We want a robotic lawn mower for small gardens, up to 600 m², to sell under our own brand through DIY chains. Our contract manufacturer builds it, 50,000 a year. It sits at the cheap end of the shelf, so cost counts everywhere except safety. The manufacturer is a normal garden-tool factory with moulding, machining, sheet metal, a toolroom and an electronics line, and suppliers for castings, forgings, rubber, extrusions, fasteners, motors and batteries.

It cuts a strip 180 mm wide and stays inside the boundary wire that we already sell. It runs on 18 V nominal (20 V on the box), one hour per charge at 36 W average. It goes home by itself to our existing dock, nose first, onto two flat probes 8 mm thick, 68 mm between centres and 118 mm above the ground. The dock gives about 25 V and 1 A. It has to climb 30% on grass. The owner sets the cutting height by hand, from 25 mm or lower to 50 mm or higher. Keep it under 650 x 450 x 300 mm and under 9 kg, because people will carry it to the shed.

It lives outside all season in sun and rain, so IP44. It will run into trees and toys, and must notice and turn away without hitting hard. It has to pass EN 50636-2-107. Anyone must be able to stop it with one hand without hunting for a small button, and the blades must stop when it is lifted or tipped. Owners change the blades themselves with one simple tool, and a service desk must be able to swap the battery without taking the machine apart.

# The design

## What the lawn asks

I plan for 7.8 kg, or 77 N.

- **Slope.** 30% pulls back with 77 × 0.287 = 22 N. Rolling in grass adds about 11 N (0.15 of the weight). On wheels of 100 mm radius, 33 N is 3.3 N m in all.
- **Bump.** At 32 rpm the mower moves at 0.335 m/s and carries ½ × 7.8 × 0.335² = 0.44 J.
- **Area.** 0.18 m × 0.335 m/s is 217 m²/h. With threefold overlap, 600 m² takes about 8 hours of mowing, which is roughly a day with charging.

## Four choices that set the layout

| Question | Chosen | Alternative | Why it loses |
|---|---|---|---|
| Steering | Two driven rear wheels, two casters | Steered front axle | At 45° lock and this 323 mm wheelbase it turns on a 0.32 m radius and must shunt at the wire. Two driven wheels turn on the spot. |
| Cutting | Three small swinging blades | Rigid steel bar, 180 x 30 x 2 mm | At 3,000 rpm the bar stores 11 J. A swinging blade of 2.6 g carries 0.7 J and folds back. |
| Height | Cutter slides in the chassis | Whole chassis rises | 25 mm of lift takes the contacts off the dock's 8 mm probes. |
| Bumps | Whole shell floats | Stiff shell, sensed by motor current | With 1 mm of give, 0.44 J peaks at 880 N. |

## Driving up 30%

Each wheel needs about 1.7 N m. The gearmotors give 3.5 N m rated and 4.5 peak, about twice what the climb asks. Through 169:1 at 70% efficiency the motor gives 0.03 N m at 5,400 rpm. That is 17 W from a 20 W motor.

The two gearmotors lie end to end across the chassis. Each hangs on a nylon mount that also holds a 6801 bearing and a lip seal. A wheel carries about 26 N, 29.5 mm outboard of that bearing, which is 0.8 N m of bending. Twisted at peak torque, the shaft sees under 40 MPa, counted as a round bar of its 8.4 mm across flats. A sintered hexagon moulded into the wheel takes the torque from the flats.

## Cutter that moves, water that doesn't

A 50 W motor drives the disc directly. It stands in a sealed cup, which slides in a guide in the chassis floor. A dial turns a sleeve with a three-start thread of 48 mm lead, so 40 mm of height takes 300°. The thread's angle is atan(48 / (2π × 28)) = 15°, steeper than the friction angle of about 11° at 0.2. The thread therefore doesn't hold by itself, and a sprung ball locks the dial every 5 mm.

A bellows closes the gap between cup and guide. The guard moves with the cup, and its skirt stays 6 mm below the blades at every height. Twelve slots of 10 mm let the grass in at the front.

## A shell that gives

Four rubber buffers of about 3 N/mm each stop the mower in √(2 × 0.44 / 12,000) = 8.6 mm, with a peak near 103 N. Ribs meet the chassis at 10 mm. The wheel arches clear the lugs by 11.5 mm, so this travel fits. The wheels push on, though, since the motors' rotors hold another 1.5 J. With 33 N of grip less 11 N of rolling, the travel grows to 10.6 mm and the ribs strike. A lower speed or stiffer buffers must prevent that. Magnets over Hall sensors report a bump from 1.5 mm. On the slope the shell's own weight moves it only 0.4 mm.

The charging contacts ride on the shell. Funnels 75 x 40 mm at the mouth lead the probes into throats of 49 x 26. Sprung leaves 7 mm apart grip the 8 mm probe.

## Stopping it

A bar 116 mm wide presses two switches, and either one cuts the motor supply through a latch without the software. That alone lets the disc coast. The latch must also short the cutter motor's windings as a brake, which isn't laid out yet, and the stopping time has to be worked out. The bar travels 2 mm. Pressed at one end, it tips about the far washers, whose edge lies 67.5 mm from the near stop and 40.5 mm from the far key. That key still moves 2 × 40.5 / 67.5 = 1.2 mm, and the near one 1.7. I expect switching at 0.8. With 1.5 mm of travel the far key would have only 0.1 mm in hand, and the stop would hang on the near one.

When the nose is lifted, the caster stems drop 8 mm and their magnets report it. An accelerometer on the main board watches for tipping: past 30° in any direction, or if it falls silent, the controller stops the blades. A 30% slope is 17° and a caster in a 50 mm hollow adds 9°, so mowing doesn't trip it.

## Pieces, materials and processes

At 50,000 a year a single-cavity tool on a one-minute cycle runs about 830 hours, so moulding carries most pieces.

| Pieces | Material | Process | What it asks of the shape |
|---|---|---|---|
| Shell, hood, lid, charging surround, panel, stop bar, dial, scale ring, wheel faces, hatch | ASA, for sunlight | Injection moulding | Even walls, draft; slides for the wheel arches |
| Tub, comb, blade shield | PP-GF30, stiff and indifferent to water | Injection moulding | Ribs; slides for the tub's side holes |
| Motor mounts, cup, cup nut, disc, caster forks, contact holder | PA6-GF30, for strength | Injection moulding; mount seats bored | Room for swelling |
| Cup guide, height sleeve, caster bushes | Acetal, slides dry | Injection moulding | Four slides for the thread |
| Drive wheels, tyres | PP, TPE | Moulded over the hub, then over the wheel | Shut-off edges at the rim |
| Caster wheels | PP | Injection moulding | Parted at the tread |
| Wheel hubs | Sintered stainless steel | Pressed and sintered | Straight prism |
| Keymat, bellows | Silicone, EPDM | Rubber moulding | Thin flexing webs |
| Blades | Stainless 420 | Stamped, hardened, ground | Flat, straight edges |
| Charging contacts | Phosphor bronze | Stamped, formed, nickel plated | One thickness |
| Blade screws, caster stems and axles, rain electrodes | Stainless 304 | Cold headed, rolled | Round steps |
| Cutter hub | Aluminium 6061-T6 | Turned, drilled, tapped | Runs true on an 8 mm shaft |
| Springs | Stainless 304 | Coiled | – |
| Gasket, window, dial cap | Foam, PC | Die cut | Flat |

## Bought parts and wiring

Motors, gearboxes, battery pack, bearings, buffers, seals, sockets and main switch are bought. The main board lies above the gearmotors. A sensor board in the nose carries the pickup coils for the wire and the Hall sensors. A display board sits under the keys.

The cutter's lead has slack for 40 mm of travel. The display loom is looped so that the lid lifts before it is unplugged. The shell's charging lead plugs into a sealed socket under the floor.

## Building and servicing it

1. Fit sockets and switch to the tub, then the gearmotors from the sides.
2. Build the cutter and height unit on the bench, lift it in from below and drive its eight screws from inside the tub.
3. Fit casters and boards, then the lid on its 4 mm sponge cord with 14 screws.
4. Fit battery and hatch, then the dial.
5. Lower the complete shell, screw its buffers from below and fit the wheels.

The wheel bearing goes into the bare mount first, and a nut then draws the shaft into it, so no press force reaches the gearbox. Blades come off with a 3 mm hex key. Six hatch screws free the battery.

## Check against the brief

| Target | Result | Verdict |
|---|---|---|
| 180 mm cut | Blade corners run on 180 mm | Met |
| 600 m² | About a day, by calculation | To be tested |
| 18 V, 36 W, 1 h | 18 V × 2.0 Ah = 36 Wh | Met on paper with a new pack, no reserve; missed as it ages, so it needs cells of 2.5 Ah |
| 30% slope | 1.7 N m needed per wheel, 3.5 rated | Torque met; needs grip of about 33 / 52 = 0.63 at the drive wheels, to be tested |
| Height 25 to 50 mm | 20 to 60 mm | Met |
| 650 x 450 x 300 mm | Under 575 x 395, 265 high over the stop bar | Met |
| Under 9 kg, carried by hand | 7.8 kg estimated; handle under the tail | Met on estimate, to be weighed |
| IP44, a season outside | Seals at the openings; the rain electrodes rely on their press fit; the wheel shafts are plain steel | Shafts must become stainless; the rest to be tested |
| Dock | Contacts at 68 and 118 mm | Position met; contact force to be tested |
| Boundary wire | Pickup coils on the sensor board | To be tested |
| Gentle bump | 8.6 mm, about 103 N, but 10.6 mm with the wheels' push; side knocks by the peg show in the wheel motors' load from 20.5 N, by calculation | Not met yet; to be tested once the ribs stay clear |
| One-hand stop | Either switch cuts the motors, but the disc has no brake yet; the far key moves 1.2 mm, 0.8 expected for switching | Not met yet; to be tested with the brake |
| Lift and tip; EN 50636-2-107 | Guard, tilt sensor and the nose's lift sensors chosen, probe test and stopping time open, no lift sensor at the tail | Not met yet |
| Blade and battery change | One hex key; one hatch | Met |
| 50,000 a year | Tooled processes throughout; from 830 hours a tool to 3,300 for the four caster bushes, of 8,760 in a year | Met for moulding; assembly time to be worked out |
| Low cost | – | Not costed; parts, tools and assembly to be priced before release |

**Weak spots, all still open**

- The tail has no lift sensor of its own. Lifting it shows only as tilt and as lost load on the wheel motors, and the tilt reaches 30° only with the drive wheels 323 × sin 30° = 160 mm up. It must get one that stops the blades once the drive wheels leave the ground. What moves at that moment has to be worked out: the wheels' mounts are screwed fast to the tub, so either the wheels must drop as the casters do, or a sprung feeler must follow the ground.
- In heavy grass the cutter alone can draw 3.3 A, which empties the 2.0 Ah pack in 36 minutes. The 2.5 Ah cells stretch that to 45.
- A side knock close to the shell's rear guide peg hardly turns the shell, and the Hall sensors may miss it. Mostly it lands on the tyres, which stand further out. The controller therefore turns the mower at half speed, which moves the tail sideways at 0.05 m/s by the peg, and reads a jump of 0.3 N m at the wheels as a bump. With the tyres 341 mm apart and the peg 50 mm behind the axle, that takes 0.3 / 0.1 × 341 / 50 = 20.5 N. The casters swivel, so the drive tyres alone must hold this sideways, with a grip of 20.5 / 52 = 0.39. At 0.5 N m it would be 0.65, and they might slide before the load jumps. How hard such a knock lands, and whether the jump stands out in thick grass, is to be tested.
- The cup's play in its guide, 0.4 mm a side at the foot and 0.7 at the top, lets the blades tip by up to 3 mm. The guard tips with them and 25 to 50 mm stays in reach, but if the cut shows steps, the guide must grow longer.

The model that follows still lacks the tail's lift sensor, the disc's brake, a bump that stays clear of the ribs, stainless wheel shafts and 2.5 Ah cells, and that holds up its release.

design.py (build123d, millimetres) builds the pieces and their assembly, and ends with product, the parts list, where each made piece names the folder of its shop programs. Its other words: bodies: what moves as one, the first standing still; joins: how the copies of a body hold; joints: a tree, each at 0 in the pose drawn; holds_by: the pair that keeps a setting, or hand, or load; lifted: off the floor for this move; stops: copies that meet at the end of a range; couples: gears, screws, belts and cables; followers: pushed along until they touch; rolls: how it runs on the floor; springs: their two ends; cables: drawn only; order: each copy with the way it comes from, and how far; show: about six seconds of the product at work; along: threaded on before the wire is fixed; slings: cloth or cord fast to two bodies; bends: pressed aside as the other moves; yearly: how many are made in a year; spec: the ratings, loads, sizes and flows of such a product; turn: leaves its place by turning; drives: what moves each axis; tools: tool points with their payload; unit: two parts of one bought reducer or screw. Part 1 of 3:

FILE: design.py
"""Robotic lawn mower for 600 m2: two driven rear wheels, two casters, a 180 mm blade disc, a floating shell.
X runs along the rear axle, the nose points to -Y, the ground is z = 0."""
import functools
import math
from itertools import accumulate

from build123d import *


SIDES = (1, -1)
WALL = 3
DRAFT = 1
SEAM = 0.6

# Skin lines, each from the middle of the nose round the left side to the middle of the tail
SKIRT_Z = 42
SKIN_CORNERS = (7, 11)
SKIN_STEPS = (44, 37, 29, 30, 34, 50, 62, 70, 85, 85, 95, 68, 66)
FLANK = [
    [(x, y, SKIRT_Z) for x, y in ((0, -462), (48, -459), (88, -450), (120, -438), (146, -424), (164, -410), (173, -396), (176, -386), (176, -300), (177, -190), (176, -70), (160, 96), (82, 115), (0, 121))],
    [(0, -459, 62), (47, -456, 62), (86, -447, 62), (116, -435, 63), (141, -420, 65), (159, -403, 68), (169, -387, 72), (173, -375, 76), (172.5, -288, 80), (174, -175, 82), (173, -62, 84), (158, 94, 84), (81, 113, 84), (0, 119, 84)],
    [(0, -456, 80), (46, -453, 80), (84, -444, 80), (112, -431, 82), (134, -413, 87), (151, -390, 93), (163, -362, 99), (170, -336, 105), (168.5, -250, 115), (171, -152, 121), (169, -50, 124), (154, 89, 124), (79, 109, 124), (0, 115, 124)],
    [(0, -452, 100), (45, -449, 100), (83, -440, 100), (108, -427, 104), (129, -406, 112), (146, -375, 122), (159, -324, 135), (165, -262, 146), (166, -190, 160), (163, -110, 168), (158, -30, 172), (146, 77, 172), (75, 98, 172), (0, 104, 172)],
    [(0, -449, 120), (45, -446, 120), (82, -436, 120), (106, -423, 127), (127, -402, 137), (146, -365, 150), (158, -290, 175), (158, -180, 201), (149, -132, 209), (143, -76, 213), (138, -14, 219), (134, 50, 221), (68, 76, 221), (0, 84, 221)]]
LEDGE = 4
CROWN = [
    [(0, -439, 148), (44, -436, 148), (77, -427, 149), (99, -414, 151), (118, -391, 157), (134, -352, 167), (145, -278, 187), (143, -178, 211), (140, -126, 225), (136, -66, 236), (131, -8, 240), (128, 42, 241), (65, 70, 241), (0, 78, 241)],
    [(0, -405, 171), (38, -403, 171), (67, -396, 172), (87, -383, 174), (102, -364, 178), (114, -328, 184), (121, -265, 199), (124, -176, 221), (124, -122, 234), (123, -62, 243), (120, -4, 246), (118, 43, 246), (60, 68, 246), (0, 76, 246)],
    [(0, -309, 194), (22, -307, 195), (42, -302, 196), (58, -294, 198), (73, -283, 201), (87, -265, 206), (99, -231, 215), (104, -174, 229), (107, -120, 242), (108, -60, 250), (108, -2, 252), (107, 44, 252), (55, 67, 252), (0, 75, 252)],
    [(0, -299, 214), (20, -297, 214), (38, -293, 215), (53, -285, 217), (66, -274, 219), (79, -257, 224), (90, -226, 233), (93, -172, 243), (94, -118, 251), (95, -60, 256), (96, 0, 257), (97, 44, 257), (50, 66, 257), (0, 73, 257)],
    [(0, -284, 217), (17, -282, 217), (32, -278, 218), (45, -271, 220), (57, -261, 222), (68, -246, 226), (77, -219, 233), (82, -170, 243), (84, -118, 251), (85, -60, 256), (86, -2, 257), (86, 37, 257), (45, 56, 257), (0, 63, 257)]]
WELL_LIP = Plane((0, -284, 199), (1, 0, 0), (0, -0.1, 1))
WELL_LEAN = 3
TAIL_CUT_Z = 105

# Fenders: side profiles (y, z) at two stations, and plan lines (x, y) of the outer face
FENDER_X = (120, 200)
FENDER = [
    [(48, 150), (30, 236), (-22, 232), (-84, 226), (-138, 218), (-160, 208), (-168, 192), (-170, 165), (-171, 140), (-173, 124), (-180, 112), (-196, 105), (-235, 96), (-278, 87), (-318, 78), (-338, 72), (-352, 60), (-366, 40), (-369, 30)],
    [(92, 150), (72, 215), (28, 215), (-24, 212), (-72, 205), (-104, 196), (-124, 184), (-138, 162), (-144, 139), (-148, 121), (-156, 109), (-178, 102), (-224, 93), (-270, 83), (-314, 73), (-333, 67), (-347, 57), (-358, 40), (-361, 30)]]
FENDER_FACE = {20: (190, 195.5, 193.5, 181), 110: (188, 193.5, 191, 178), 175: (182, 188, 185, 172), 245: (170, 176, 172, 159)}
FENDER_FACE_Y = (110, -90, -230, -390)
FENDER_BLEND, ARCH_R, ARCH_X = 3, 112, 142

# Hood lines, from the middle of the nose round the left arm to the middle of the back
HOOD_CORNERS = (7, 10)
HOOD_STEPS = SKIN_STEPS[:7] + (24, 22, 28, 110)
HOOD_TAIL = [(153, -155, 208), (141, -136, 217), (112, -120, 229), (0, -120, 229)]
HOOD = [
    [(0, -444, 157), (44, -441, 158), (78, -432, 159), (101, -418, 161), (119, -392, 166), (134, -348, 174), (147, -276, 192), (149, -190, 214), (143, -162, 221), (131, -143, 230), (108, -128, 236), (0, -128, 236)],
    [(0, -413, 184), (39, -411, 185), (69, -404, 186), (90, -391, 188), (106, -371, 190), (117, -331, 196), (123, -268, 208), (125, -196, 224), (123, -166, 230), (117, -151, 235), (104, -138, 240), (0, -138, 240)],
    [(0, -409, 185), (35, -407, 186), (62, -400, 187), (80, -388, 189), (90, -366, 191), (98, -326, 201), (105, -268, 216), (110, -200, 231), (111, -170, 236), (110, -155, 238), (100, -146, 240), (0, -146, 240)],
    [(0, -405, 185), (32, -403, 185), (57, -397, 185), (73, -386, 186), (81, -363, 190), (86, -322, 199), (92, -266, 211), (97, -204, 224), (98, -178, 229), (97, -166, 231), (91, -158, 232), (0, -158, 232)],
    [(0, -290, 212), (13, -289, 212), (24, -286, 213), (33, -281, 213), (41, -273, 214), (48, -260, 216), (54, -240, 220), (58, -214, 224), (59, -198, 227), (58, -188, 229), (54, -180, 230), (0, -180, 230)]]
HOOD_CAP = Plane((0, -290, 212), (1, 0, 0), (0, -0.17, 1))
HOOD_WALL, HOOD_GATE_Y = 2.8, -445.8

# Hood details
CELL, CELL_WEB, CELL_DEPTH = 8, 1.6, 0.6
PATCH = [(26, -402), (58, -394), (74, -381), (89, -250)]
PATCH_FRONT, PATCH_SLOPE, PATCH_CROWN = (-405, 184.4), 13, 700
RIM_FOOT = [(0, -303), (26, -300), (46, -295), (64, -284), (79, -270), (93, -251)]
BADGE_W, BADGE_Y, BADGE_R = 70, (-379, -341), 7
HOOD_SEATS = [(50, -378, 173), (110, -300, 189), (117, -205, 212)]

# Charging port and comb
PORT_Z, PORT_X = 118, 34
NOSE_TOP = [(80, 120), (70, 133), (56, 141)]
NOSE_FOOT, NOSE_ARCH = (127, 30), [(120, 30), (102, 67), (56, 90)]
MOUTH = [(4, 98), (56, 98), (72, 105), (79, 117), (68, 131), (54, 138), (4, 138)]
THROAT = [(10, 105), (48, 105), (56, 109), (59, 118), (56, 127), (48, 131), (10, 131)]
MOUTH_Y, MOUTH_TURN, MOUTH_LEAN, THROAT_Y = -453, 7, 9, -424
BRIDGE_W, BRIDGE_DEPTH = 30, 2.5
NOSE_SCREW, NOSE_PROP, NOSE_WEB = (44, -410, 140.7), (84, -415.2, 99), 2.6
NOSE_SEAT, NOSE_SEAT_Y = [(117, 41), (135, 41), (135, 100), (99.6, 100), (100, 75)], (-433.3, -431)
HOLDER_BACK, HOLDER_SCREW = -396, (68, -414)
CONTACT_W, CONTACT_T, CONTACT_R, CONTACT_BASE, CONTACT_HOLES = 44, 0.3, 1, 9, 12
CONTACT_LEG = [(97.5, 15), (-42.5, 9)]
TEETH, TOOTH_PITCH, TOOTH_W, TOOTH_Y, TOOTH_SWEEP, TOOTH_BEVEL = 7, 29.5, 11, -449, 430, 2
COMB_Z, COMB_BACK = (44, 62, 90), -412
COMB_SCREW, COMB_EAR, COMB_END, COMB_T = (96, -403, 138), 15, -396, 4.4
COMB_HOOK, COMB_HOOK_Y, COMB_HOOK_Z = (104, 110), -415.3, 104

# Shell float. Four posts of 3 N/mm take the 0.44 J of a bump at full speed in 8.6 mm. A bump counts from 1.5 mm;
# on a slope of 35% the shell's weight moves it 0.4 mm or 0.1 degrees
FLOAT, YAW = (-4, 10), 1
POSTS = [(135, -270, -36), (100, 77, 90)]  # each with the way that the tub's wall faces there
POST_D, POST_H, POST_Z, POST_PLATE, POST_STUD, POST_BOSS = 15, 25, 138, 1.5, 10, 11
PEG_Y, PEG_D, TAB_Z = 50, 8, 236.5
STOP_RIB_X, STOP_RIB_Y, STOP_RIB_Z = 28, -228, 146
DRAIN, DRAIN_D = (0, -316, 192), 9
BUMP, BUMP_Z, BUMP_MAGNET = (40, -330), 166, (15, 3.2, 5)

# Tub and lid
TUB = [(73, -365), (88, -350), (88, -305), (128, -250), (128, 44), (112, 60)]
TUB_R, RIM_Z, FLOOR_Z, BAY_Z, BAY_Y = 16, 140, 118, 52, -92
CORD, GROOVE_W, GROOVE_H, FLANGE = 4, 5.2, 3, 7.5
LID_SCREWS = [(45, -376, -90), (119, -281, -36), (139, -205, 0), (139, -125, 0), (139, -48, 0), (131, 57, 45), (45, 71, 90)]  # as for POSTS
LID_EAR, LID_LEAN = 14, 2
DECK_Z, HUMP_Z, HUMP_Y = 156, 196, -75
CONSOLE_Z, CONSOLE_R, CONSOLE_W, CONSOLE_BACK = 228, 65, 68, 36
PODIUM_Y, PODIUM_Z = -64, 248
BATTERY, BATTERY_Y, BATTERY_PLUG, PLUG_SCREW, PLUG_SEAT = (104, 68, 21), -37, -30, 15, 8
HATCH, HATCH_SCREWS, HATCH_GASKET = (148, 105), [(66, 28), (-66, 28), (0, 46)], ((120, 84), (84, 62))
VENT, USB, CHARGE_SOCKET, RAIN = (-50, 32), (50, 32), (0, -335), [(26, 46), (36, 46)]
FITTING_SEAL = 1.2
HANDLE_W, HANDLE_Y, HANDLE_Z = 124, (85, 99), 92
SWITCH, SWITCH_BODY, SWITCH_PIVOT, SWITCH_THROW = (-78, 72), (15, 28, 18), 10, 26

# Boards
PCB = 1.6
MAIN_BOARD, MAIN_AT, MAIN_HOLES = (226, 108), (0, -12, 128), (106, 46)
SENSOR_BOARD, SENSOR_AT, SENSOR_HOLES = (166, 34), (0, -327, 138), (68, 0)
DISPLAY_BOARD, DISPLAY_AT, DISPLAY_HOLES = (118, 80), (0, -19, 234.5), (46, 19)
BUMP_HALL, LIFT_HALL = (35, -337), (79, -338)  # on the sensor board; 1.5 mm of bump changes the field by 0.7 mT, a lift by 3 mT
MAIN_PROPS = [(28, 25, BAY_Z), (-28, 25, BAY_Z), (0, -41, BAY_Z + BATTERY[2] + 1)]
MAIN_PLUGS = {"battery": (8, -45), "switch": (-8, -45), "left motor": (34, -44), "right motor": (-46, -44), "cutter": (72, -44), "charge": (-84, -46), "sensor": (-92, 14), "display": (-24, 46), "usb": (50, 45)}
SENSOR_PLUG, DISPLAY_PLUG, RAIN_PLUG = (0, 10), (-26, 32), (31, 32)

# Drive wheels
AXLE_Z, WHEEL_X, WHEEL_W, WHEEL_R = 100, 150, 41, 100
TREAD_R, RIM_R, FACE_R, LUGS = 91, 85.5, 81.5, 24
SPOKES, SPOKE_W, SPOKE_SLOT, SPOKE_ANGLE = 3, 38, 26, 100
WEB_Z, HUB_Z, HUB_FLATS, HUB_LIP = 22, (3, 24), 22, 1.5
SHAFT_D, SHAFT_SEAT, SHAFT_FLATS, GEAR_RATIO = 12, 10, 8.4, 169
HUB_DRAW, SHAFT_THREAD = 1, 13.5  # the seat is shorter than the hub, so that the nut clamps the hub on the shoulder
SHAFT_TRACK = 11.95  # under the lip seal; the wheel bearing slides over it and grips only on its seat of 12 k5
GEAR_D, GEAR_L, MOTOR_L, GEAR_PCD = 42, 48, 52, 35
MOUNT_X, MOUNT_T, MOUNT_BORE, MOUNT_SCREW = 138, 4, 48, 26
BEARING_SEAT, SEAL_SEAT, SEAT_Z = 20.97, 21.9, (0.5, 5.5, 10.5)  # for a 6801 and a 12 x 22 x 4 lip seal

# Casters
CASTER, CASTER_R, TRAIL, DROP = (108, -345), 35, 22, 8
STEM_D, BUSH_D, CROWN_Z, TOWER_Z, BUSH_FLANGE, BUSH_EAR = 8, 13, 73, 86, 2, 14
CLIP_Z, RING_MAGNET = RIM_Z + BUSH_FLANGE + DROP, (20, 8.2, 5)
STEM_CLIP, AXLE_CLIP = (7, 14, 0.9), (5, 11, 0.7)  # DIN 6799: groove, outside, thickness
STEM_TOP, FORK_W, PIN_D = CLIP_Z + 10, 16, 6
CASTER_BEARING, CASTER_HUB, CASTER_SLEEVE = (8, 16, 5), 11, 24  # 688-2RS

# Cutter and height unit; heights from the blades' underside
CUTTER_Y, CUT_D, CUT_Z, CUT_RANGE = -198, 180, 40, (20, 60)
BLADE, BLADE_HOLE, BLADE_EYE, BLADES = (35, 18, 0.61), 6.3, 9, 3
BLADE_R = math.sqrt((CUT_D / 2) ** 2 - (BLADE[1] / 2 - 1) ** 2) - BLADE[0] + BLADE_EYE
BEVEL, LAND = 20, 0.05
SHOULDER, DISC_R, DISC_Z, DISC_PCD = 1.2, 73, (2.2, 5.2), 32
HUB_PILOT, HUB_FLANGE, HUB_BODY, HUB_STEPS, SET_SCREW_Z = 14, 43, 20, (2.7, 5.2, 12.2, 23.5), 18
SPINDLE_D, CUTTER_MOTOR, CUTTER_PCD, MOTOR_SEAL = 8, (50, 48), 36, (44, 1.5)
CUP_R, CUP_Z, CUP_LUG_Z, CUP_SCREW, SHIELD_SCREW, KEY_W = 38, (27, 134), 122, 42.5, 30.5, (3.2, 2.2)
SKIRT_R, SKIRT_DROP, SKIRT_SLOTS, SKIRT_SLOT = (95.5, 98), 6, 12, 10
GUIDE_Z, GUIDE_BORE, GUIDE_SCREW, GUIDE_SEAL = (106, CUT_RANGE[0] + CUP_LUG_Z), 98, 57, 63
GUIDE_PLAY, CUFF_R = 0.4, CUP_R + 7.5  # the play a side leaves the nylon cup room to swell
NUT_TOP, NUT_LUG = 146, 141
SLEEVE_R, SLEEVE_Z, LEAD, NECK_R = 28, (150, CUT_RANGE[1] + NUT_TOP), 48, 11
STARTS, GUIDE_TURNS = (0, 110, 250), (20, 65, 110, 155, 205, 250, 295, 340)  # uneven, like the keys: from tub to dial each piece fits one way only

# Height dial
DIAL_Z, DIAL_R, DIAL_H, SCOOPS, SCOOP_W, SCOOP_IN, SCOOP_BLEND = 236, 48, 23, 5, 41, 36, 1.5
CAP_D = 43.6
SCALE_R, SCALE_T, SCALE_SCREW, CLICKS = 65, 2.5, 20, 9
DIAL_TURN = (CUT_RANGE[1] - CUT_RANGE[0]) * 360 / LEAD
DETENT_R, BALL_D, BALL_Z, DETENT_SPRING = 27, 5, 237.5, (4.6, 0.6, 12)
DETENT_FLANK = 25  # of the notches, from the level: the ball rides out of them dry
KEY_Z, KEY_ARMS, KEY_HALF = (238, 248), (9.8, 9.8, 9.8, 6.5), 1.9

# Control panel and stop bar
PANEL_Z, PANEL_SKIRT = 252.5, (2, 1)
PANEL_SCREWS, PANEL_MIDDLE = [(57, -50), (34, -27), (57, 13), (20, 26)], (-50, -7)
MAT_T, MAT_ROOM, BEAD_H = 0.9, 1.5, 2
KEY_X, KEY_Y, KEY_SIZE, WINDOW, WINDOW_Y = (14, 29, 44), -50, (9, 7), (52, 20), -27
BAR_W, BAR_Y, BAR_Z = 116, (-5, 32), (256.5, 265)
BAR_MIDDLE = sum(BAR_Y) / 2
BAR_GUIDES, BAR_GUIDE_Z, BAR_WASHER, BAR_TRAVEL, BAR_STOP_X = (44, 9), 255.4, (3.2, 9, 0.8), 2, 19
STOP_KEY, KEY_TOP, BAR_SPRING_AT, BAR_SPRING = (8, BAR_MIDDLE), PANEL_Z + 2, (30, BAR_MIDDLE), (7, 0.6, 10.5)
STOP_SWITCH_H, STOP_PLUNGER, BAR_RIB_PITCH = 9.5, 6.5, 4  # tall switches, so that little rubber lies between them and the bar

# Pilot holes and bosses for thread-forming screws of 3.5 and 2.9
PILOT, BOSS, CLEAR = 2.8, 7.6, 3.9
SMALL_PILOT, SMALL_BOSS, SMALL_CLEAR = 2.3, 6.4, 3.2
INSERT_D = 5  # heat-set M4


# Forms that the pieces are built from
def flip(p):
    return Vector(-p.X, p.Y, p.Z)


def lines(rows):
    return [[Vector(p) for p in row] for row in rows]


def ring(half, corners, steps):
    """The closed line through half and its mirror image, with a corner at two of its points on each side."""
    a, b = corners
    spans = [([flip(p) for p in half[a:0:-1]] + half[:a + 1], steps[:a][::-1] + steps[:a]),
             (half[a:b + 1], steps[a:b]),
             (half[b:] + [flip(p) for p in half[-2:b - 1:-1]], steps[b:] + steps[b:][::-1]),
             ([flip(p) for p in half[b:a - 1:-1]], steps[a:b][::-1])]
    return [Edge.make_spline(points, parameters=[0, *accumulate(run)]) for points, run in spans]


def skin(rows, corners=SKIN_CORNERS, steps=SKIN_STEPS, flowing=1):
    """The solid through rows, of which the first and last are flat. The first few flow into each other; each further one is a crease."""
    rings = [ring(row, corners, steps) for row in rows]
    faces = list(Shell.make_loft([Wire(r) for r in rings[:flowing]]).faces()) if flowing > 1 else []
    for low, high in zip(rings[flowing - 1:], rings[flowing:]):
        faces += [Face.make_surface_from_curves(a, b) for a, b in zip(low, high)]
    solid = Solid(Shell(faces + [Face(Wire(rings[0])), Face(Wire(rings[-1]))]))
    return solid.fix() if solid.volume > 0 else Solid(solid.wrapped.Reversed()).fix()


def inset(rows, depth, corners=SKIN_CORNERS, mirrored=True):
    """The rows of the skin that lies depth inside the one through rows, mitred at its creases."""
    def moved(i, k):
        row, p = rows[i], rows[i][k]
        padded = [flip(row[1]), *row, flip(row[-2])] if mirrored else [row[0] * 2 - row[1], *row, row[-1] * 2 - row[-2]]
        back, ahead = p - padded[k], padded[k + 2] - p
        along = [back, ahead] if k in corners else [back / back.length ** 2 + ahead / ahead.length ** 2]
        up = [rows[j + 1][k] - rows[j][k] for j in (i - 1, i) if 0 <= j < len(rows) - 1]
        normals = [u.cross(a).normalized() for a in along for u in up]
        shift = Vector()
        for _ in range(16):
            shift += sum((n * (depth - n.dot(shift)) for n in normals), Vector()) / len(normals)
        return p + shift
    return [[moved(i, k) for k in range(len(row))] for i, row in enumerate(rows)]


def level(row, z):
    return [Vector(p.X, p.Y, z) for p in row]


def laid_on(row, plane, above=0):
    return [Vector(p.X, p.Y, p.Z + above - (p - plane.origin).dot(plane.z_dir) / plane.z_dir.Z) for p in row]


def drawn_in(row, depth, corners=SKIN_CORNERS):
    """A row moved level toward the inside."""
    return [Vector(q.X, q.Y, p.Z) for p, q in zip(row, inset([level(row, 0), level(row, 1)], depth, corners)[0])]


def block(x0, x1, y0, y1, z0, z1):
    return Solid.make_box(abs(x1 - x0), abs(y1 - y0), abs(z1 - z0), Plane((min(x0, x1), min(y0, y1), min(z0, z1))))


def rod(d, a, b):
    a, b = Vector(a), Vector(b)
    return Solid.make_cylinder(d / 2, (b - a).length, Plane(a, z_dir=b - a))


def cone(d, a, b, draft=DRAFT):
    """A round boss or hole, d across at a, that narrows toward b."""
    a, b = Vector(a), Vector(b)
    return Solid.make_cone(d / 2, d / 2 - (b - a).length * math.tan(math.radians(draft)), (b - a).length, Plane(a, z_dir=b - a))


def both(shape):
    return [shape, shape.mirror(Plane.YZ)]


def pairs(points):
    """Each point and its mirror image."""
    return [(side * p[0], *p[1:]) for p in points for side in SIDES]


def around(half):
    """The outline of which half is the left side, front to back."""
    return [*half, *((-x, y) for x, y in reversed(half) if x)]


def oblong(w, h, x=0, y=0):
    return [(x + w / 2, y - h / 2), (x + w / 2, y + h / 2), (x - w / 2, y + h / 2), (x - w / 2, y - h / 2)]


def circle_of(count, r, start=0, centre=(0, 0)):
    return [(centre[0] + r * math.cos(math.radians(start + 360 * k / count)), centre[1] + r * math.sin(math.radians(start + 360 * k / count))) for k in range(count)]


def outline(points, radius=0, grow=0, z=0, plane=Plane.XY):
    """A sketch: the anticlockwise polygon with round corners, grown all round."""
    points, corners = [Vector(*p, z) for p in points], []
    for k, p in enumerate(points):
        a, b = (p - points[k - 1]).normalized(), (points[(k + 1) % len(points)] - p).normalized()
        out = (a + b).cross(Vector(0, 0, 1)) / (1 + a.dot(b))
        turn, p = math.copysign(1, a.cross(b).Z), p + out * grow
        r = radius[k] if isinstance(radius, list) else radius
        r = max(r + turn * grow, 0.3) if r else 0
        reach = r * math.sqrt(out.length ** 2 - 1)
        corners.append([p - a * reach, p - out * (turn * r * (1 - 1 / out.length)), p + b * reach] if r else [p])
    edges = []
    for corner, following in zip(corners, corners[1:] + corners[:1]):
        edges += [Edge.make_three_point_arc(*corner)] if len(corner) > 1 else []
        edges.append(Edge.make_line(corner[-1], following[0]))
    return plane.location * Face(Wire(edges))


def drafted(points, radius, z0, z1, grow=0, draft=DRAFT, plane=Plane.XY):
    """Two sketches to loft between: the outline at z0, and at z1 drawn in by the draft."""
    return [outline(points, radius, grow, z0, plane), outline(points, radius, grow - abs(z1 - z0) * math.tan(math.radians(draft)), z1, plane)]


def prism(*sizes, **words):
    return Solid.make_loft([face.outer_wire() for face in drafted(*sizes, **words)], ruled=True)


def profile(points, rounds=()):
    """A sketch to revolve about Z, from (radius, height); rounds: (corner, radius)."""
    face = Face(Wire.make_polygon([(r, 0, z) for r, z in points]))
    for k, radius in rounds:
        face = face.fillet_2d(radius, [face.vertices().sort_by_distance((points[k][0], 0, points[k][1]))[0]])
    return face


def turned(points, rounds=()):
    return Solid.revolve(profile(points, rounds), 360, Axis.Z)


def pin(d, x, y, z0, z1):
    return rod(d, (x, y, z0), (x, y, z1))


def boss(d, x, y, tip, root, draft=DRAFT):
    """An upright boss or drafted hole, d across at its tip."""
    return cone(d, (x, y, tip), (x, y, root), -draft)


def rib(a, b, tip, root, t=1.6):
    """An upright rib from a to b, t thick at its tip."""
    a, b = Vector(a), Vector(b)
    return prism(oblong((b - a).length, t), 0, tip, root, draft=-0.6, plane=Plane((a + b) / 2, b - a, (0, 0, 1)))


def gusset(a, b, tip, root, t=1.8):
    """A three-cornered rib: at a it reaches from root to tip, at b it runs out."""
    a, b = Vector(a), Vector(b)
    plane, run = Plane(a, b - a, (0, 0, 1)), (b - a).length
    foot = oblong(run, t + 2 * abs(tip - root) * math.tan(math.radians(0.6)), run / 2)
    return Solid.make_loft([outline(foot, z=root, plane=plane).outer_wire(), outline(oblong(3, t, 1.5), z=tip, plane=plane).outer_wire()], ruled=True)


def on_wall(spots, shape):
    """Copies of a shape at spots beside the tub's wall and at their mirror images; its x points away from the wall."""
    return [copy for x, y, turn in spots for copy in both(shape.moved(Location((x, y, 0), (0, 0, turn))))]


def slot_out(d, x, y, z0, z1, y_end):
    """An upright screw hole that is open toward y_end."""
    return pin(d, x, y, z0, z1).fuse(block(x - d / 2, x + d / 2, y, y_end, z0, z1))


FRONT = Plane((0, 0, 0), (1, 0, 0), (0, -1, 0))  # sketch in X and Z; its z is -Y
SIDE = Plane.YZ  # sketch in Y and Z; its z is X


# The floating shell
@functools.cache
def body_rows():
    flank, crown = lines(FLANK), lines(CROWN)
    return flank + [drawn_in(flank[-1], LEDGE)] + crown + [laid_on(drawn_in(crown[-1], WELL_LEAN), WELL_LIP)]


@functools.cache
def body(depth=0):
    rows = inset(body_rows(), depth) if depth else body_rows()
    return skin([level(rows[0], SKIRT_Z - depth), *rows[1:-1], laid_on(rows[-1], WELL_LIP, depth)], flowing=len(FLANK))


@functools.cache
def fender(depth=0):
    rows = [[Vector(x, y, z) for y, z in row] for x, row in zip(FENDER_X, FENDER)]
    steps = [0, *accumulate((b - a).length for a, b in zip(rows[1][1:], rows[1][2:]))]
    wires = []
    for row, inner in zip(rows, inset(rows, depth, (1,), False)):
        slid = [q + (b - a) * ((p.X - depth - q.X) / (b.X - a.X)) for p, q, a, b in zip(row, inner, *rows)]
        foot = [Vector(p.X, p.Y, 25 - depth) for p in (slid[-1], slid[0])]
        wires.append([Edge.make_spline(slid[1:], parameters=steps), *Wire.make_polygon([slid[-1], *foot, slid[0], slid[1]], close=False).edges()])
    band = Solid(Shell([Face.make_surface_from_curves(a, b) for a, b in zip(*wires)] + [Face(Wire(w)) for w in wires])).fix()
    plans = []
    for z, xs in FENDER_FACE.items():
        line = [Vector(x - depth, y, z) for x, y in zip(xs, FENDER_FACE_Y)]
        plans.append(Wire([Edge.make_spline(line), *Wire.make_polygon([line[-1], (100, line[-1].Y, z), (100, line[0].Y, z), line[0]], close=False).edges()]))
    solid = band.intersect(Solid.make_loft(plans), block(0, 300, -500, 200, SKIRT_Z - depth, 300)).solid()
    return solid if depth else solid.fillet(FENDER_BLEND, [edge for edge in solid.edges() if edge.center().X > sum(FENDER_X) / 2 and edge.center().Z > SKIRT_Z + 1])


@functools.cache
def hood_rows():
    return [[p + Vector(0, 0, SEAM) for p in lines(FLANK)[-1][:HOOD_CORNERS[0] + 1]] + lines([HOOD_TAIL])[0], *lines(HOOD)]


@functools.cache
def hood_body(depth=0):
    rows = inset(hood_rows(), depth, HOOD_CORNERS) if depth else hood_rows()
    rim = hood_rows()[0]
    foot = [[p + Vector(0, 0, 1) for p in drawn_in(rim, depth + 0.2, HOOD_CORNERS)]] if depth else [drawn_in(rim, 8, HOOD_CORNERS), rim]
    return skin([level(foot[0], 100 - depth), *foot, *rows[1:-1], laid_on(rows[-1], HOOD_CAP, -depth)], HOOD_CORNERS, HOOD_STEPS)


@functools.cache
def crown():
    """The shell above its ledge with the gap of a seam round it: what the hood is trimmed to."""
    rows = inset(body_rows()[len(FLANK):-2], -SEAM)
    return skin([level(rows[0], 90), *rows, level(drawn_in(rows[-1], 4), 290)])


def nose_outline():
    return around([NOSE_FOOT, *NOSE_TOP])


def nose_ledges(front):
    """The ledges that take a knock on the charging surround's two slender legs."""
    return both(prism(NOSE_SEAT, 0, -front, -NOSE_SEAT_Y[1], draft=0, plane=FRONT))


def nose_opening():
    return prism(nose_outline(), 0, 500, 416, SEAM, 0, FRONT).cut(*nose_ledges(NOSE_SEAT_Y[0]))


def wheel_arches():
    return both(cone(2 * ARCH_R - 1, (ARCH_X, 0, AXLE_Z), (230, 0, AXLE_Z), -0.6))


def tail_opening():
    return block(-ARCH_X - 30, ARCH_X + 30, -40, 140, 20, TAIL_CUT_Z)


def post_places():
    return pairs([(x, y) for x, y, _ in POSTS])


def post_bosses():
    """The bosses for the posts' inserts, ribbed to the nearest wall and braced across."""
    (x, y, _), (u, v, _) = POSTS
    tip = POST_Z + POST_H
    front = [rib((x, y), (x + 35, y), tip + 1, tip + 45), *(gusset((x, y + way * 4), (x, y + way * 28), tip + 1, tip + 36) for way in SIDES)]
    rear = [rib((u, v), (u, v + 25), tip + 1, tip + 50), rib((u, v), (u + 50, v), tip + 1, tip + 50)]
    return [boss(POST_BOSS, a, b, tip, tip + 50, 0.6) for a, b in post_places()] + [copy for shape in front + rear for copy in both(shape)]


def stop_ribs():
    """Two ribs meet the lid's front wall and two its side walls, well before anything else on the shell touches."""
    lean = lambda z: (z - RIM_Z) * math.tan(math.radians(LID_LEAN))
    ahead, beside = TUB[0][1] - FLOAT[1], TUB[3][0] + 0.05 + (PEG_Y - STOP_RIB_Y) * math.sin(math.radians(YAW))
    low, top = STOP_RIB_Z, 215
    front = prism([(-450, low), (ahead + lean(low), low), (ahead + lean(top), top), (-450, top)], 0, 0, 60, draft=0, plane=SIDE).intersect(rib((STOP_RIB_X, -450), (STOP_RIB_X, -350), low, top, 2))
    side = prism([(beside - lean(low), low), (175, low), (175, top), (beside - lean(top), top)], 0, 200, 260, draft=0, plane=FRONT).intersect(rib((120, STOP_RIB_Y), (175, STOP_RIB_Y), low, top))
    return both(front.solid()) + both(side.solid())


def tab_plan():
    return oblong(30, 22, 0, CONSOLE_BACK - FLOAT[0] + 11.3)


def guide_tab():
    """The fork in the back of the well that slides on the lid's peg."""
    tab = prism(tab_plan(), 0, TAB_Z, TAB_Z + WALL, draft=0)
    slope = prism([(PEG_Y, TAB_Z + 1), (PEG_Y + 12.5, TAB_Z + 1), (PEG_Y + 12.5, TAB_Z + 12), (PEG_Y, TAB_Z + WALL - 0.5)], 0, -20, 20, draft=0, plane=SIDE)
    gussets = both(rib((12, PEG_Y - 1), (12, PEG_Y + 15), TAB_Z + 13, TAB_Z, 1.8).intersect(slope).solid())
    return tab.fuse(*gussets).cut(slot_out(PEG_D + 0.5, 0, PEG_Y - FLOAT[0] - 0.25, TAB_Z - 1, TAB_Z + 4, 0))


@functools.cache
def shell_outside():
    with BuildPart() as part:
        add([body(), *both(fender())])
        add([boss(9, x, y, z, z + 25, 3) for x, y, z in pairs(HOOD_SEATS)], mode=Mode.SUBTRACT)
    return part.part


def nose_web():
    """The web across each front corner that backs the charging surround and takes the comb's hook, notched from below for its screw."""
    x, y, z = NOSE_PROP
    web = rib((x - 7, y + NOSE_WEB / 2 + 0.05), (x + 50, y + NOSE_WEB / 2 + 0.05), z - 5, BUMP_Z + 10, NOSE_WEB).fuse(rib((COMB_HOOK[0] - 2, y + 1), (COMB_HOOK[0] - 2, y - 25), z - 5, BUMP_Z, 2))
    return web.cut(prism(around([(SMALL_CLEAR / 2 + 0.15, z - 6), (SMALL_CLEAR / 2, z + 1.8)]), [0, 1.2, 1.2, 0], -y - 5, -y + 5, draft=0, plane=FRONT).translate((x, 0, 0)))


@functools.cache
def shell_room():
    """The hollow under the shell, less the bosses that hang into it."""
    with BuildPart() as part:
        add([body(WALL), *both(fender(WALL))])
        add([boss(14, x, y, z - WALL, z + 25, 3) for x, y, z in pairs(HOOD_SEATS)]
            + [boss(BOSS, x, y, z, z + 40, 0.6) for x, y, z in pairs([NOSE_SCREW, COMB_SCREW])]
            + [boss(BOSS, x, y, BUMP_Z, BUMP_Z + 30, 0.6) for x, y in pairs([BUMP])], mode=Mode.SUBTRACT)
        add([*both(nose_web()), *nose_ledges(-445), *stop_ribs()], mode=Mode.SUBTRACT)
        add(both(rib(COMB_SCREW[:2], (COMB_SCREW[0], NOSE_PROP[1] + 1), COMB_SCREW[2] + 0.5, BUMP_Z, 2)), mode=Mode.SUBTRACT)
        add(post_bosses(), mode=Mode.SUBTRACT)
    return part.part


@functools.cache
def shell_holes():
    """The pilot holes are cored on up to the wall."""
    pilots = [(PILOT, *p) for p in pairs([NOSE_SCREW, COMB_SCREW])] + [(SMALL_PILOT, x, y, BUMP_Z) for x, y in pairs([BUMP])] + [(INSERT_D, x, y, POST_Z + POST_H) for x, y in post_places()]
    cores = [turned([(0, -1), (d / 2, -1), (d / 2, 11.5), (d / 2 - 0.45, 50), (0, 50)]).translate((x, y, z)) for d, x, y, z in pilots]
    return [*body(WALL).intersect(Compound(cores)).solids(), *(pin(SMALL_CLEAR, x, y, z - WALL - 1, z) for x, y, z in pairs(HOOD_SEATS))]


def make_shell():
    with BuildPart() as part:
        add(shell_outside())
        add(shell_room(), mode=Mode.SUBTRACT)
        add([nose_opening(), *wheel_arches(), *shell_holes()], mode=Mode.SUBTRACT)
        add([tail_opening(), pin(DRAIN_D, *DRAIN[:2], DRAIN[2] - 8, DRAIN[2] + 8)], mode=Mode.SUBTRACT)
        add(guide_tab())
    return part.part


def hood_notch():
    return prism(around([(NOSE_TOP[0][0] + 15.4, NOSE_TOP[0][1] - 20), *NOSE_TOP[1:]]), [0, 14, 14, 14, 14, 0], 500, 415, SEAM + 0.3, 0, FRONT)


def hood_gate_flat():
    brow = NOSE_TOP[-1][1] + SEAM + 0.3
    return block(-20, 20, -460, HOOD_GATE_Y, brow, brow + 4)  # the gate is trimmed on this flat


def patch_plane():
    return Plane((0, *PATCH_FRONT)).rotated((PATCH_SLOPE, 0, 0))


@functools.cache
def hood_patch():
    """The crowned field on the hood, with its honeycomb and the smooth seat for the badge."""
    slope = patch_plane()
    crowned = lambda depth: rod(2 * (PATCH_CROWN - depth), slope.from_local_coords((0, -40, -PATCH_CROWN)), slope.from_local_coords((0, 220, -PATCH_CROWN)))

    def cell(x, y):
        lean, run = math.asin(x / PATCH_CROWN), (y - PATCH_FRONT[0]) / math.cos(math.radians(PATCH_SLOPE))
        floor = slope.location * Location((x, run, PATCH_CROWN * (math.cos(lean) - 1) - CELL_DEPTH), (0, math.degrees(lean), 0))
        return Solid.extrude(floor * outline(circle_of(6, (CELL - CELL_WEB) / math.sqrt(3), 30)), (0, 0, 1.2))

    corners = [30, 20, 12, 0, 0, 12, 20, 30]
    seat = oblong(BADGE_W, BADGE_Y[1] - BADGE_Y[0], 0, sum(BADGE_Y) / 2)
    border = outline(around(PATCH), corners, -CELL_WEB, 170).cut(outline(around(RIM_FOOT), 0, CELL_WEB, 170), outline(seat, BADGE_R, CELL_WEB, 170)).face()
    fence = Solid.extrude(border, (0, 0, 60))
    spots = [((k + j % 2 / 2) * CELL, PATCH[0][1] - 2 + j * CELL * math.sqrt(3) / 2) for j in range(21) for k in range(-12, 12)]
    cells = [cell(x, y).intersect(fence) for x, y in spots if border.distance_to((x, y, 170)) < CELL / 6]
    field = prism(around(PATCH), corners, 170, 230, draft=0).cut(crowned(0))
    badge = prism(seat, BADGE_R, 170, 230, draft=0).cut(crowned(CELL_DEPTH))
    return field, [pocket.intersect(crowned(0)).solid() for pocket in (badge, *(cell.solid() for cell in cells))]


def textured(solid):
    """The solid with the pockets of the honeycomb let into its crowned face."""
    pockets = [pocket.faces() for pocket in hood_patch()[1]]
    crowned = lambda face: face.geom_type == GeomType.CYLINDER and abs(patch_plane().to_local_coords(face.center()).Z + face.center().X ** 2 / PATCH_CROWN / 2) < 0.05
    faces = [face for face in solid.faces() if not crowned(face)] + [face for pocket in pockets for face in pocket if not crowned(face)]
    field = next(filter(crowned, solid.faces())).cut(*[face for pocket in pockets for face in pocket if crowned(face)])
    return Solid(Shell(faces + field.faces()))


@functools.cache
def hood_room():
    """The hollow under the hood, less its screw bosses."""
    with BuildPart() as part:
        add(hood_body(HOOD_WALL))
        add([boss(SMALL_BOSS, x, y, z, z + 25) for x, y, z in pairs(HOOD_SEATS)], mode=Mode.SUBTRACT)
    return part.part


def hood_holes():
    return [pin(SMALL_PILOT, x, y, z - 1, z + 11) for x, y, z in pairs(HOOD_SEATS)]


def hood_trim():
    return crown().cut(*[boss(9, x, y, z - 1, z + 25, 3) for x, y, z in pairs(HOOD_SEATS)])


def make_hood():
    with BuildPart() as part:
        add(hood_body())
        add(hood_room(), mode=Mode.SUBTRACT)
        add(hood_trim(), mode=Mode.SUBTRACT)
        add([hood_notch(), *hood_holes(), hood_patch()[0]], mode=Mode.SUBTRACT)
        add(hood_gate_flat(), mode=Mode.SUBTRACT)
    return textured(part.part)


@functools.cache
def nose(depth=0):
    """The flanks carried on across the nose and up behind the hood."""
    flank = lines(FLANK)
    rows = flank + [[p + Vector(0, 5, 24) for p in flank[-1]]]
    rows = inset(rows, depth) if depth else rows
    return skin([level(rows[0], SKIRT_Z - depth), *rows[1:], level(rows[-1], 260 + depth)], flowing=len(FLANK))


def funnel(grow=0, back=THROAT_Y):
    mouth = Plane(Pos(0, MOUTH_Y, PORT_Z) * Rot(0, 0, MOUTH_TURN) * Rot(90 - MOUTH_LEAN, 0, 0) * Pos(0, -PORT_Z, 0))
    return Solid.make_loft([outline(MOUTH, [6, 12, 12, 8, 12, 12, 6], grow, 0, mouth).outer_wire(), outline(THROAT, 7, grow, -back, FRONT).outer_wire()], ruled=True)


def bridge(grow=0):
    """The recess that sets the web between the two mouths back."""
    side = [(MOUTH_Y - 3, MOUTH[0][1] + 0.4), (THROAT_Y, THROAT[0][1] + 0.2), (THROAT_Y, THROAT[-1][1] - 0.2), (MOUTH_Y + 3, MOUTH[-1][1] - 0.5)]
    return prism(side, 0, -BRIDGE_W / 2, BRIDGE_W / 2, grow, 0, SIDE).cut(nose(BRIDGE_DEPTH + grow))


def make_charging_surround():
    x, y, z = NOSE_SCREW
    bosses = pairs([(*HOLDER_SCREW, PORT_Z), NOSE_PROP])
    with BuildPart() as part:
        add(nose())
        add(nose(WALL), mode=Mode.SUBTRACT)
        add([*both(funnel(2.4)), bridge(2.3)])
        add([prism(oblong(16, WALL, side * x, z - WALL / 2 + 0.25), 0, 446, -y - 7, draft=0.5, plane=FRONT) for side in SIDES])
        add([cone(SMALL_BOSS, tip, Vector(tip) - (0, 24, 0), -DRAFT) for tip in bosses])
        add(nose(), mode=Mode.INTERSECT)
        extrude(outline(nose_outline(), [0, 0, 14, 14, 14, 14, 0, 0], 0, 400, FRONT), 70, mode=Mode.INTERSECT)
        extrude(outline(around(NOSE_ARCH), [0, 8, 12, 12, 8, 0], 0, 400, FRONT), 70, mode=Mode.SUBTRACT)
        add([*both(funnel()), bridge()], mode=Mode.SUBTRACT)
        add([slot_out(CLEAR, side * x, y, z - 5, z + 2, y + 10) for side in SIDES], mode=Mode.SUBTRACT)
        add([cone(SMALL_PILOT, tip, Vector(tip) - (0, 15 if tip[2] == PORT_Z else 20, 0), 0.6) for tip in bosses], mode=Mode.SUBTRACT)
    return part.part


def make_contact_holder():
    """Two pockets behind the charging openings."""
    with BuildPart() as part:
        loft(drafted(oblong(125, 32, 0, PORT_Z), 5, -THROAT_Y, -HOLDER_BACK, plane=FRONT), ruled=True)
        for side in SIDES:
            loft(drafted(oblong(13, 10, side * (HOLDER_SCREW[0] - 1), PORT_Z), 2, -HOLDER_SCREW[1], -HOLDER_SCREW[1] - WALL, draft=0, plane=FRONT), ruled=True)
            loft(drafted(oblong(51, 26.5, side * PORT_X, PORT_Z), 2.5, -THROAT_Y, -HOLDER_BACK + WALL, plane=FRONT), ruled=True, mode=Mode.SUBTRACT)
            add(rod(SMALL_CLEAR, (side * HOLDER_SCREW[0], -420, PORT_Z), (side * HOLDER_SCREW[0], -400, PORT_Z)), mode=Mode.SUBTRACT)
            add(rod(4, (side * PORT_X, -405, PORT_Z - 10.5), (side * PORT_X, -390, PORT_Z - 10.5)), mode=Mode.SUBTRACT)  # drain
        loft(drafted(oblong(11.5, 26.5, 0, PORT_Z), 2.5, -THROAT_Y, -HOLDER_BACK + WALL, plane=FRONT), ruled=True, mode=Mode.SUBTRACT)
        add([rod(3.4, (x, -405, PORT_Z), (x, -390, PORT_Z)) for x in contact_screws()], mode=Mode.SUBTRACT)
    return part.part


def contact_screws():
    return [side * PORT_X + way * CONTACT_HOLES for side in SIDES for way in SIDES]


def make_charging_contact():
    """Its base lies on z = 0 and its leaves stand free. An 8 mm probe on the dock opens the 7 mm throat with 2 N on each leaf."""
    spot, way, edges = Vector(0, CONTACT_BASE / 2, CONTACT_T / 2), Vector(0, 1, 0), []
    for angle, length in CONTACT_LEG:
        centre = spot + way.rotate(Axis.X, math.copysign(90, angle)) * (CONTACT_R + CONTACT_T / 2)
        arc = [centre + (spot - centre).rotate(Axis.X, angle * share) for share in (0, 0.5, 1)]
        ways = [way.rotate(Axis.X, angle * share) for share in (0, 0.5, 1)]
        way, spot = ways[-1], arc[-1] + ways[-1] * length
        edges += [list(zip(arc, ways)), [(arc[-1], way), (spot, way)]]
    edges.insert(0, [(Vector(0, 0, CONTACT_T / 2), Vector(0, 1, 0)), edges[0][0]])
    faces = [[[p + w.rotate(Axis.X, 90) * (side * CONTACT_T / 2) for p, w in edge] for edge in edges] for side in SIDES]
    rim = [Edge.make_three_point_arc(*e) if len(e) == 3 else Edge.make_line(*e) for face in faces for e in face]
    rim += [Edge.make_line(faces[0][k][k], faces[1][k][k]) for k in (0, -1)]
    with BuildPart() as part:
        extrude(Face(Wire(rim)), CONTACT_W / 2, both=True)
        mirror(about=Plane.XZ)
        add([pin(3.2, side * CONTACT_HOLES, 0, -1, 1) for side in SIDES], mode=Mode.SUBTRACT)
    return part.part


def comb_ear():
    """A channel that stands behind the shell's web, bears on it and is screwed up to the shell."""
    (x, y, z), foot = COMB_SCREW, COMB_Z[2] - COMB_T
    top, ceiling = (height + abs(y - end) * math.tan(math.radians(0.5)) for height, end in ((z, COMB_BACK), (z - WALL, COMB_END)))
    channel = prism(oblong(COMB_EAR, top - foot, x, (top + foot) / 2), 0, -COMB_BACK, -COMB_END, draft=0.5, plane=FRONT)
    room = prism(oblong(COMB_EAR - 4.8, z - foot, x, ceiling - (z - foot) / 2), 0, -COMB_END, -COMB_BACK - WALL, draft=0.5, plane=FRONT)
    pad = prism(oblong(COMB_EAR - 4, 7, x, NOSE_PROP[2]), 0, -COMB_BACK, -COMB_BACK + 0.45, draft=0, plane=FRONT)
    return channel.fuse(pad).cut(room, slot_out(CLEAR, x, y, z - WALL - 1, z + 1, COMB_END + 1))


def comb_hook():
    """Stands ahead of the shell's web and hands a bump on to it."""
    (inner, outer), top, y = COMB_HOOK, COMB_Z[2], COMB_HOOK_Y
    side = prism([(y - 8, top - COMB_T + 0.3), (y, top - COMB_T + 0.3), (y, COMB_HOOK_Z), (y - 4, COMB_HOOK_Z - 0.1), (y - 8, top)], 0, inner - 1, outer + 1, draft=0, plane=SIDE)
    return side.intersect(prism(oblong(outer - inner, 40, (inner + outer) / 2, top), 0, -y, 10 - y, draft=0.6, plane=FRONT)).solid()

def make_comb():
    """It floats with the shell, so that a low obstacle counts as a bump too."""
    low, knee, top = COMB_Z
    teeth = [((k - (TEETH - 1) / 2) * TOOTH_PITCH) for k in range(TEETH)]
    front = lambda x: TOOTH_Y + x * x / TOOTH_SWEEP
    ear, tip = COMB_SCREW[0] - COMB_EAR / 2 + 1, COMB_HOOK[1] + 1
    with BuildPart() as part:
        plan = [(x, front(x) + 7) for x in teeth if x > 0]
        extrude(outline(around([*plan, (tip - 0.2, COMB_HOOK_Y - 8.5), (tip, COMB_BACK), (ear, COMB_BACK), (ear - 0.2, COMB_END)]), z=top - 5), 5)
        extrude(outline([(-450, top - COMB_T + 0.8), (COMB_BACK, top - COMB_T), (COMB_END, top - COMB_T + 0.2), (COMB_END, top - 0.2), (COMB_BACK, top), (-450, top - 0.5)], plane=SIDE), tip, both=True, mode=Mode.INTERSECT)
        for x in teeth:
            edge = [(front(x) + 1.5, low - 1), (front(x), knee), (front(x) + 6, top)]
            for grow, roof, mode in ((0, top - 0.6, Mode.ADD), (-2.3, top - COMB_T + 2.2, Mode.SUBTRACT)):
                tooth = prism(oblong(TOOTH_W, roof - low, x, (roof + low) / 2), 0, -COMB_BACK, 452, grow, 1.5, FRONT)
                flat = TOOTH_W / 2 - TOOTH_BEVEL + grow * 0.7
                bevels = [outline([(x + u, y - grow + v) for u, v in ((-flat, 0), (flat, 0), (flat + 6, 6), (flat + 6, 50), (-flat - 6, 50), (-flat - 6, 6))], z=z).outer_wire() for y, z in edge]
                add(tooth.intersect(Solid.make_loft(bevels, ruled=True)), mode=mode)
        add([*both(comb_ear()), *both(comb_hook())])
    return part.part


# The sealed chassis but for the console
def tub_body(depth=0):
    with BuildPart() as part:
        loft(drafted(around(TUB), TUB_R, RIM_Z, BAY_Z + depth, -depth), ruled=True)
        extrude(outline([(-400, 40), (BAY_Y + 1.4 + depth, 40), (BAY_Y + depth, FLOOR_Z + depth), (-400, FLOOR_Z + depth)], [0, 0, 4 + depth, 0], plane=SIDE), 150, both=True, mode=Mode.SUBTRACT)
    return part.part


def hatch_screws():
    return [(x, BATTERY_Y + way * y) for x, y in HATCH_SCREWS for way in SIDES]


def plug_screws():
    return pairs([(PLUG_SCREW, BATTERY_Y + BATTERY_PLUG, BAY_Z + BATTERY[2] + WALL + PLUG_SEAT)])


def board_holes(at, holes):
    return sorted({(at[0] + side * holes[0], at[1] + way * holes[1]) for side in SIDES for way in SIDES})


def guide_screws(y=CUTTER_Y):
    return [circle_of(1, GUIDE_SCREW, turn, (0, y))[0] for turn in GUIDE_TURNS]


def lid_screws():
    return pairs([(x, y) for x, y, _ in LID_SCREWS])


def mount_screws():
    return oblong(2 * MOUNT_SCREW, 2 * MOUNT_SCREW)


def switch_place():
    """On the inside of the tub's leaning rear wall; its z points outward."""
    x, z = SWITCH
    return Location((x, TUB[-1][1] - WALL - (RIM_Z - z) * math.tan(math.radians(DRAFT)), z), (-90 - DRAFT, 0, 0))


def switch_hole(length):
    x, z = SWITCH
    return cone(12.2, (x, TUB[-1][1] - 2 * WALL, z), (x, TUB[-1][1] + length, z), -DRAFT)


def post_seat():
    """An ear on the rim with a cup that finds the post's foot as the shell comes down."""
    r, under = POST_D / 2, RIM_Z - GROOVE_H - 2.6
    ear = prism(oblong(22.5, POST_D + 7, -0.25), [r + 3, r + 3, 0, 0], RIM_Z, under).fuse(*(gusset((-19, side * r), (5, side * r), FLOOR_Z + 3, under + 1, 2) for side in SIDES))
    return ear.cut(turned([(0, under - 1), (2.25, under - 1), (2.25, POST_Z), (r + 0.3, POST_Z), (r + 1.8, RIM_Z), (0, RIM_Z)]))


def handle():
    """A hollow bar on two cheeks under the tail, with room for fingers ahead of it; the mower hangs from it nose down."""
    (near, far), under = HANDLE_Y, RIM_Z - GROOVE_H - 1
    plan = oblong(HANDLE_W, far - near, 0, (near + far) / 2)
    cheeks = both(rib((HANDLE_W / 2 - 6, TUB[-1][1] - 2), (HANDLE_W / 2 - 6, near + 1), HANDLE_Z + 5, under, 2.6))
    bar = prism(plan, 5, RIM_Z, HANDLE_Z, draft=0.6)
    bar = bar.fillet(3, bar.edges().group_by(Axis.Z)[0]).fuse(*cheeks)
    return bar.cut(prism(plan, 5, RIM_Z, HANDLE_Z + WALL, -2.6, 0.6), *(pin(5, x, (near + far) / 2, HANDLE_Z, HANDLE_Z + WALL) for x in (-40, 0, 40)))


def make_tub():
    inside, bay = FLOOR_Z + WALL, oblong(BATTERY[0] + 2, BATTERY[1] + 2, 0, BATTERY_Y)
    roof, (cx, cy) = BAY_Z + BATTERY[2], CASTER
    with BuildPart() as part:
        add(tub_body())
        loft(drafted(around(TUB), TUB_R, RIM_Z, RIM_Z - GROOVE_H - 2.6, FLANGE), ruled=True)
        add(on_wall(LID_SCREWS, boss(BOSS + 1, 0, 0, RIM_Z - 14, RIM_Z).fuse(rib((-12.5, 0), (-3, 0), RIM_Z - 13, RIM_Z - 1, 2))))
        add([*on_wall(POSTS, post_seat()), handle()])
        # Caster towers on outriggers
        add(both(prism([(90, cy - 16), (cx + 4, cy - 8), (cx + 4, cy + 8), (90, cy + 24)], 0, RIM_Z, RIM_Z - WALL, draft=0)))
        add(both(boss(19.6, cx, cy, TOWER_Z, RIM_Z, 0.6)))
        add([*both(boss(SMALL_BOSS, cx + BUSH_EAR, cy, TOWER_Z, RIM_Z, 0.6)), *both(rib((cx + 8, cy), (cx + BUSH_EAR, cy), TOWER_Z, RIM_Z, 2))])
        add([r for y in (-5, 7) for r in both(rib((62, cy + y), (cx - 4, cy + y), TOWER_Z + 14, RIM_Z - 1, 2.2))])
        # Collars for the motor mounts
        add(both(cone(MOUNT_BORE + 7.6, (MOUNT_X, 0, AXLE_Z), (125, 0, AXLE_Z), -0.6)))
        add([b for y, z in mount_screws() for b in both(cone(BOSS, (MOUNT_X, y, AXLE_Z + z), (125, y, AXLE_Z + z), -DRAFT))])
        add(tub_body(WALL), mode=Mode.SUBTRACT)
        # Battery bay, bosses and ribs inside
        loft(drafted(bay, 3, BAY_Z, roof + WALL, WALL + 0.4), ruled=True)
        add([boss(BOSS, x, y, BAY_Z + 13, BAY_Z + 1) for x, y in hatch_screws()] + [boss(SMALL_BOSS, x, y, z, roof + 1) for x, y, z in plug_screws()])
        add([boss(9, x, y, MAIN_AT[2], BAY_Z + 1, 3) for x, y in board_holes(MAIN_AT, MAIN_HOLES)])
        add([rib((x - 3, y), (x + 3, y), MAIN_AT[2], z + 1) for x, y, z in MAIN_PROPS])
        add([boss(SMALL_BOSS, x, y, SENSOR_AT[2], inside - 1) for x, y in board_holes(SENSOR_AT, SENSOR_HOLES)])
        add([rib(a, b, inside + 5, inside - 1) for a, b in zip(circle_of(8, GUIDE_SEAL, 22.5, (0, CUTTER_Y)), circle_of(8, 98, 22.5, (0, CUTTER_Y)))])
        add([rib((x, y - 6), (x, y + 6), inside + 12, inside - 1) for x, y in pairs([(112, -130), (112, -230)])])  # loom guides
        loft(drafted(bay, 3, BAY_Z, roof, 0.4), ruled=True, mode=Mode.SUBTRACT)
        add([boss(4.8, x, y, MAIN_AT[2] - 12, BAY_Z, 3) for x, y in board_holes(MAIN_AT, MAIN_HOLES)], mode=Mode.SUBTRACT)
        add(prism(around(TUB), TUB_R, RIM_Z, RIM_Z - GROOVE_H, GROOVE_W, 0).cut(prism(around(TUB), TUB_R, RIM_Z, RIM_Z - GROOVE_H, 0, 0)), mode=Mode.SUBTRACT)
        add([pin(GUIDE_BORE, 0, CUTTER_Y, FLOOR_Z, inside), *both(cone(MOUNT_BORE, (122, 0, AXLE_Z), (MOUNT_X, 0, AXLE_Z), -0.6)),
             prism(oblong(16, 6, 0, BATTERY_Y + BATTERY_PLUG), 1, roof, roof + WALL, draft=0), *(pin(12.3, x, y, BAY_Z, BAY_Z + WALL) for x, y in (VENT, USB)),
             pin(12.3, *CHARGE_SOCKET, FLOOR_Z, inside), switch_hole(1)], mode=Mode.SUBTRACT)
        with Locations(pairs([CASTER])):
            add(turned([(0, TOWER_Z), (BUSH_D / 2 + 0.5, TOWER_Z), (BUSH_D / 2, TOWER_Z + 0.5), (BUSH_D / 2, TOWER_Z + 9), (6.2, TOWER_Z + 9), (5.95, (TOWER_Z + RIM_Z) / 2), (6.2, RIM_Z - 9),
                        (BUSH_D / 2, RIM_Z - 9), (BUSH_D / 2, RIM_Z - 0.5), (BUSH_D / 2 + 0.5, RIM_Z), (0, RIM_Z)]), mode=Mode.SUBTRACT)
        with Locations(pairs([(cx + BUSH_EAR, cy)])):
            r = SMALL_PILOT / 2
            add(turned([(0, TOWER_Z), (r, TOWER_Z), (r, TOWER_Z + 9), (r - 0.2, (TOWER_Z + RIM_Z) / 2), (r, RIM_Z - 9), (r, RIM_Z), (0, RIM_Z)]), mode=Mode.SUBTRACT)
        add([*(pin(PILOT, x, y, RIM_Z, RIM_Z - 12) for x, y in lid_screws()),
             *(pin(PILOT, x, y, BAY_Z, BAY_Z + 11) for x, y in hatch_screws()),
             *(pin(SMALL_PILOT, x, y, z, z - 8.5) for x, y, z in plug_screws()),
             *(pin(CLEAR, x, y, FLOOR_Z, inside) for x, y in guide_screws()),
             *(pin(SMALL_PILOT, x, y, MAIN_AT[2], MAIN_AT[2] - 9.5) for x, y in board_holes(MAIN_AT, MAIN_HOLES)),
             *(pin(SMALL_PILOT, x, y, SENSOR_AT[2], inside + 1) for x, y in board_holes(SENSOR_AT, SENSOR_HOLES)),
             *(h for y, z in mount_screws() for h in both(rod(PILOT, (MOUNT_X, y, AXLE_Z + z), (MOUNT_X - 10.5, y, AXLE_Z + z))))], mode=Mode.SUBTRACT)
    return part.part


def make_lid_seal():
    """Closed-cell sponge: squeezed by a quarter it pushes with 0.4 N/mm, under 55 N on any screw."""
    path = outline(around(TUB), TUB_R, GROOVE_W / 2, RIM_Z - GROOVE_H + CORD / 2).outer_wire()
    with BuildPart() as part:
        with BuildSketch(Plane(path @ 0.1, z_dir=path % 0.1)):
            Circle(CORD / 2)
        sweep(path=path)
    return part.part


def podium_plan():
    return oblong(2 * CONSOLE_W, CONSOLE_BACK - PODIUM_Y, 0, (CONSOLE_BACK + PODIUM_Y) / 2)


def lid_body(depth=0):
    console = around([(CONSOLE_R, CUTTER_Y - CONSOLE_R), (CONSOLE_W, PODIUM_Y + 30)])
    with BuildPart() as part:
        loft(drafted(around(TUB), TUB_R, RIM_Z, HUMP_Z - depth, -depth, LID_LEAN), ruled=True)
        extrude(outline([(-400, DECK_Z - depth), (HUMP_Y - 12 + depth, DECK_Z - depth), (HUMP_Y + depth, HUMP_Z + 1 - depth), (-400, HUMP_Z + 1)], [0, 4 + depth, 0, 0], plane=SIDE), 150, both=True, mode=Mode.SUBTRACT)
        loft(drafted(console, [CONSOLE_R - 1, 0, 0, CONSOLE_R - 1], CONSOLE_Z - depth, DECK_Z - 10, -depth - 0.5, -DRAFT), ruled=True)
        loft(drafted(podium_plan(), 12, PODIUM_Z - depth, DECK_Z - 10, -depth - 0.3, -DRAFT), ruled=True)
        add(boss(13 - 2 * depth, 0, PEG_Y, TAB_Z - 0.3 - (9 if depth else 0), HUMP_Z - 5, 2))
    return part.part


def panel_screws():
    return pairs(PANEL_SCREWS) + [(0, y) for y in PANEL_MIDDLE]


def key_places():
    """The row of keys, then the two under the stop bar."""
    return sorted(pairs([(x, KEY_Y) for x in KEY_X])) + pairs([STOP_KEY])


def scale_screws():
    return circle_of(3, SCALE_SCREW, 90, (0, CUTTER_Y))


def lid_ear():
    ear = prism(oblong(12, LID_EAR, -0.5), [3, 3, 0, 0], RIM_Z, RIM_Z + WALL, draft=0)
    return ear.fuse(*(gusset((-13, side * (LID_EAR / 2 - 1.3)), (3, side * (LID_EAR / 2 - 1.3)), DECK_Z - 2, RIM_Z + WALL - 0.5) for side in SIDES))
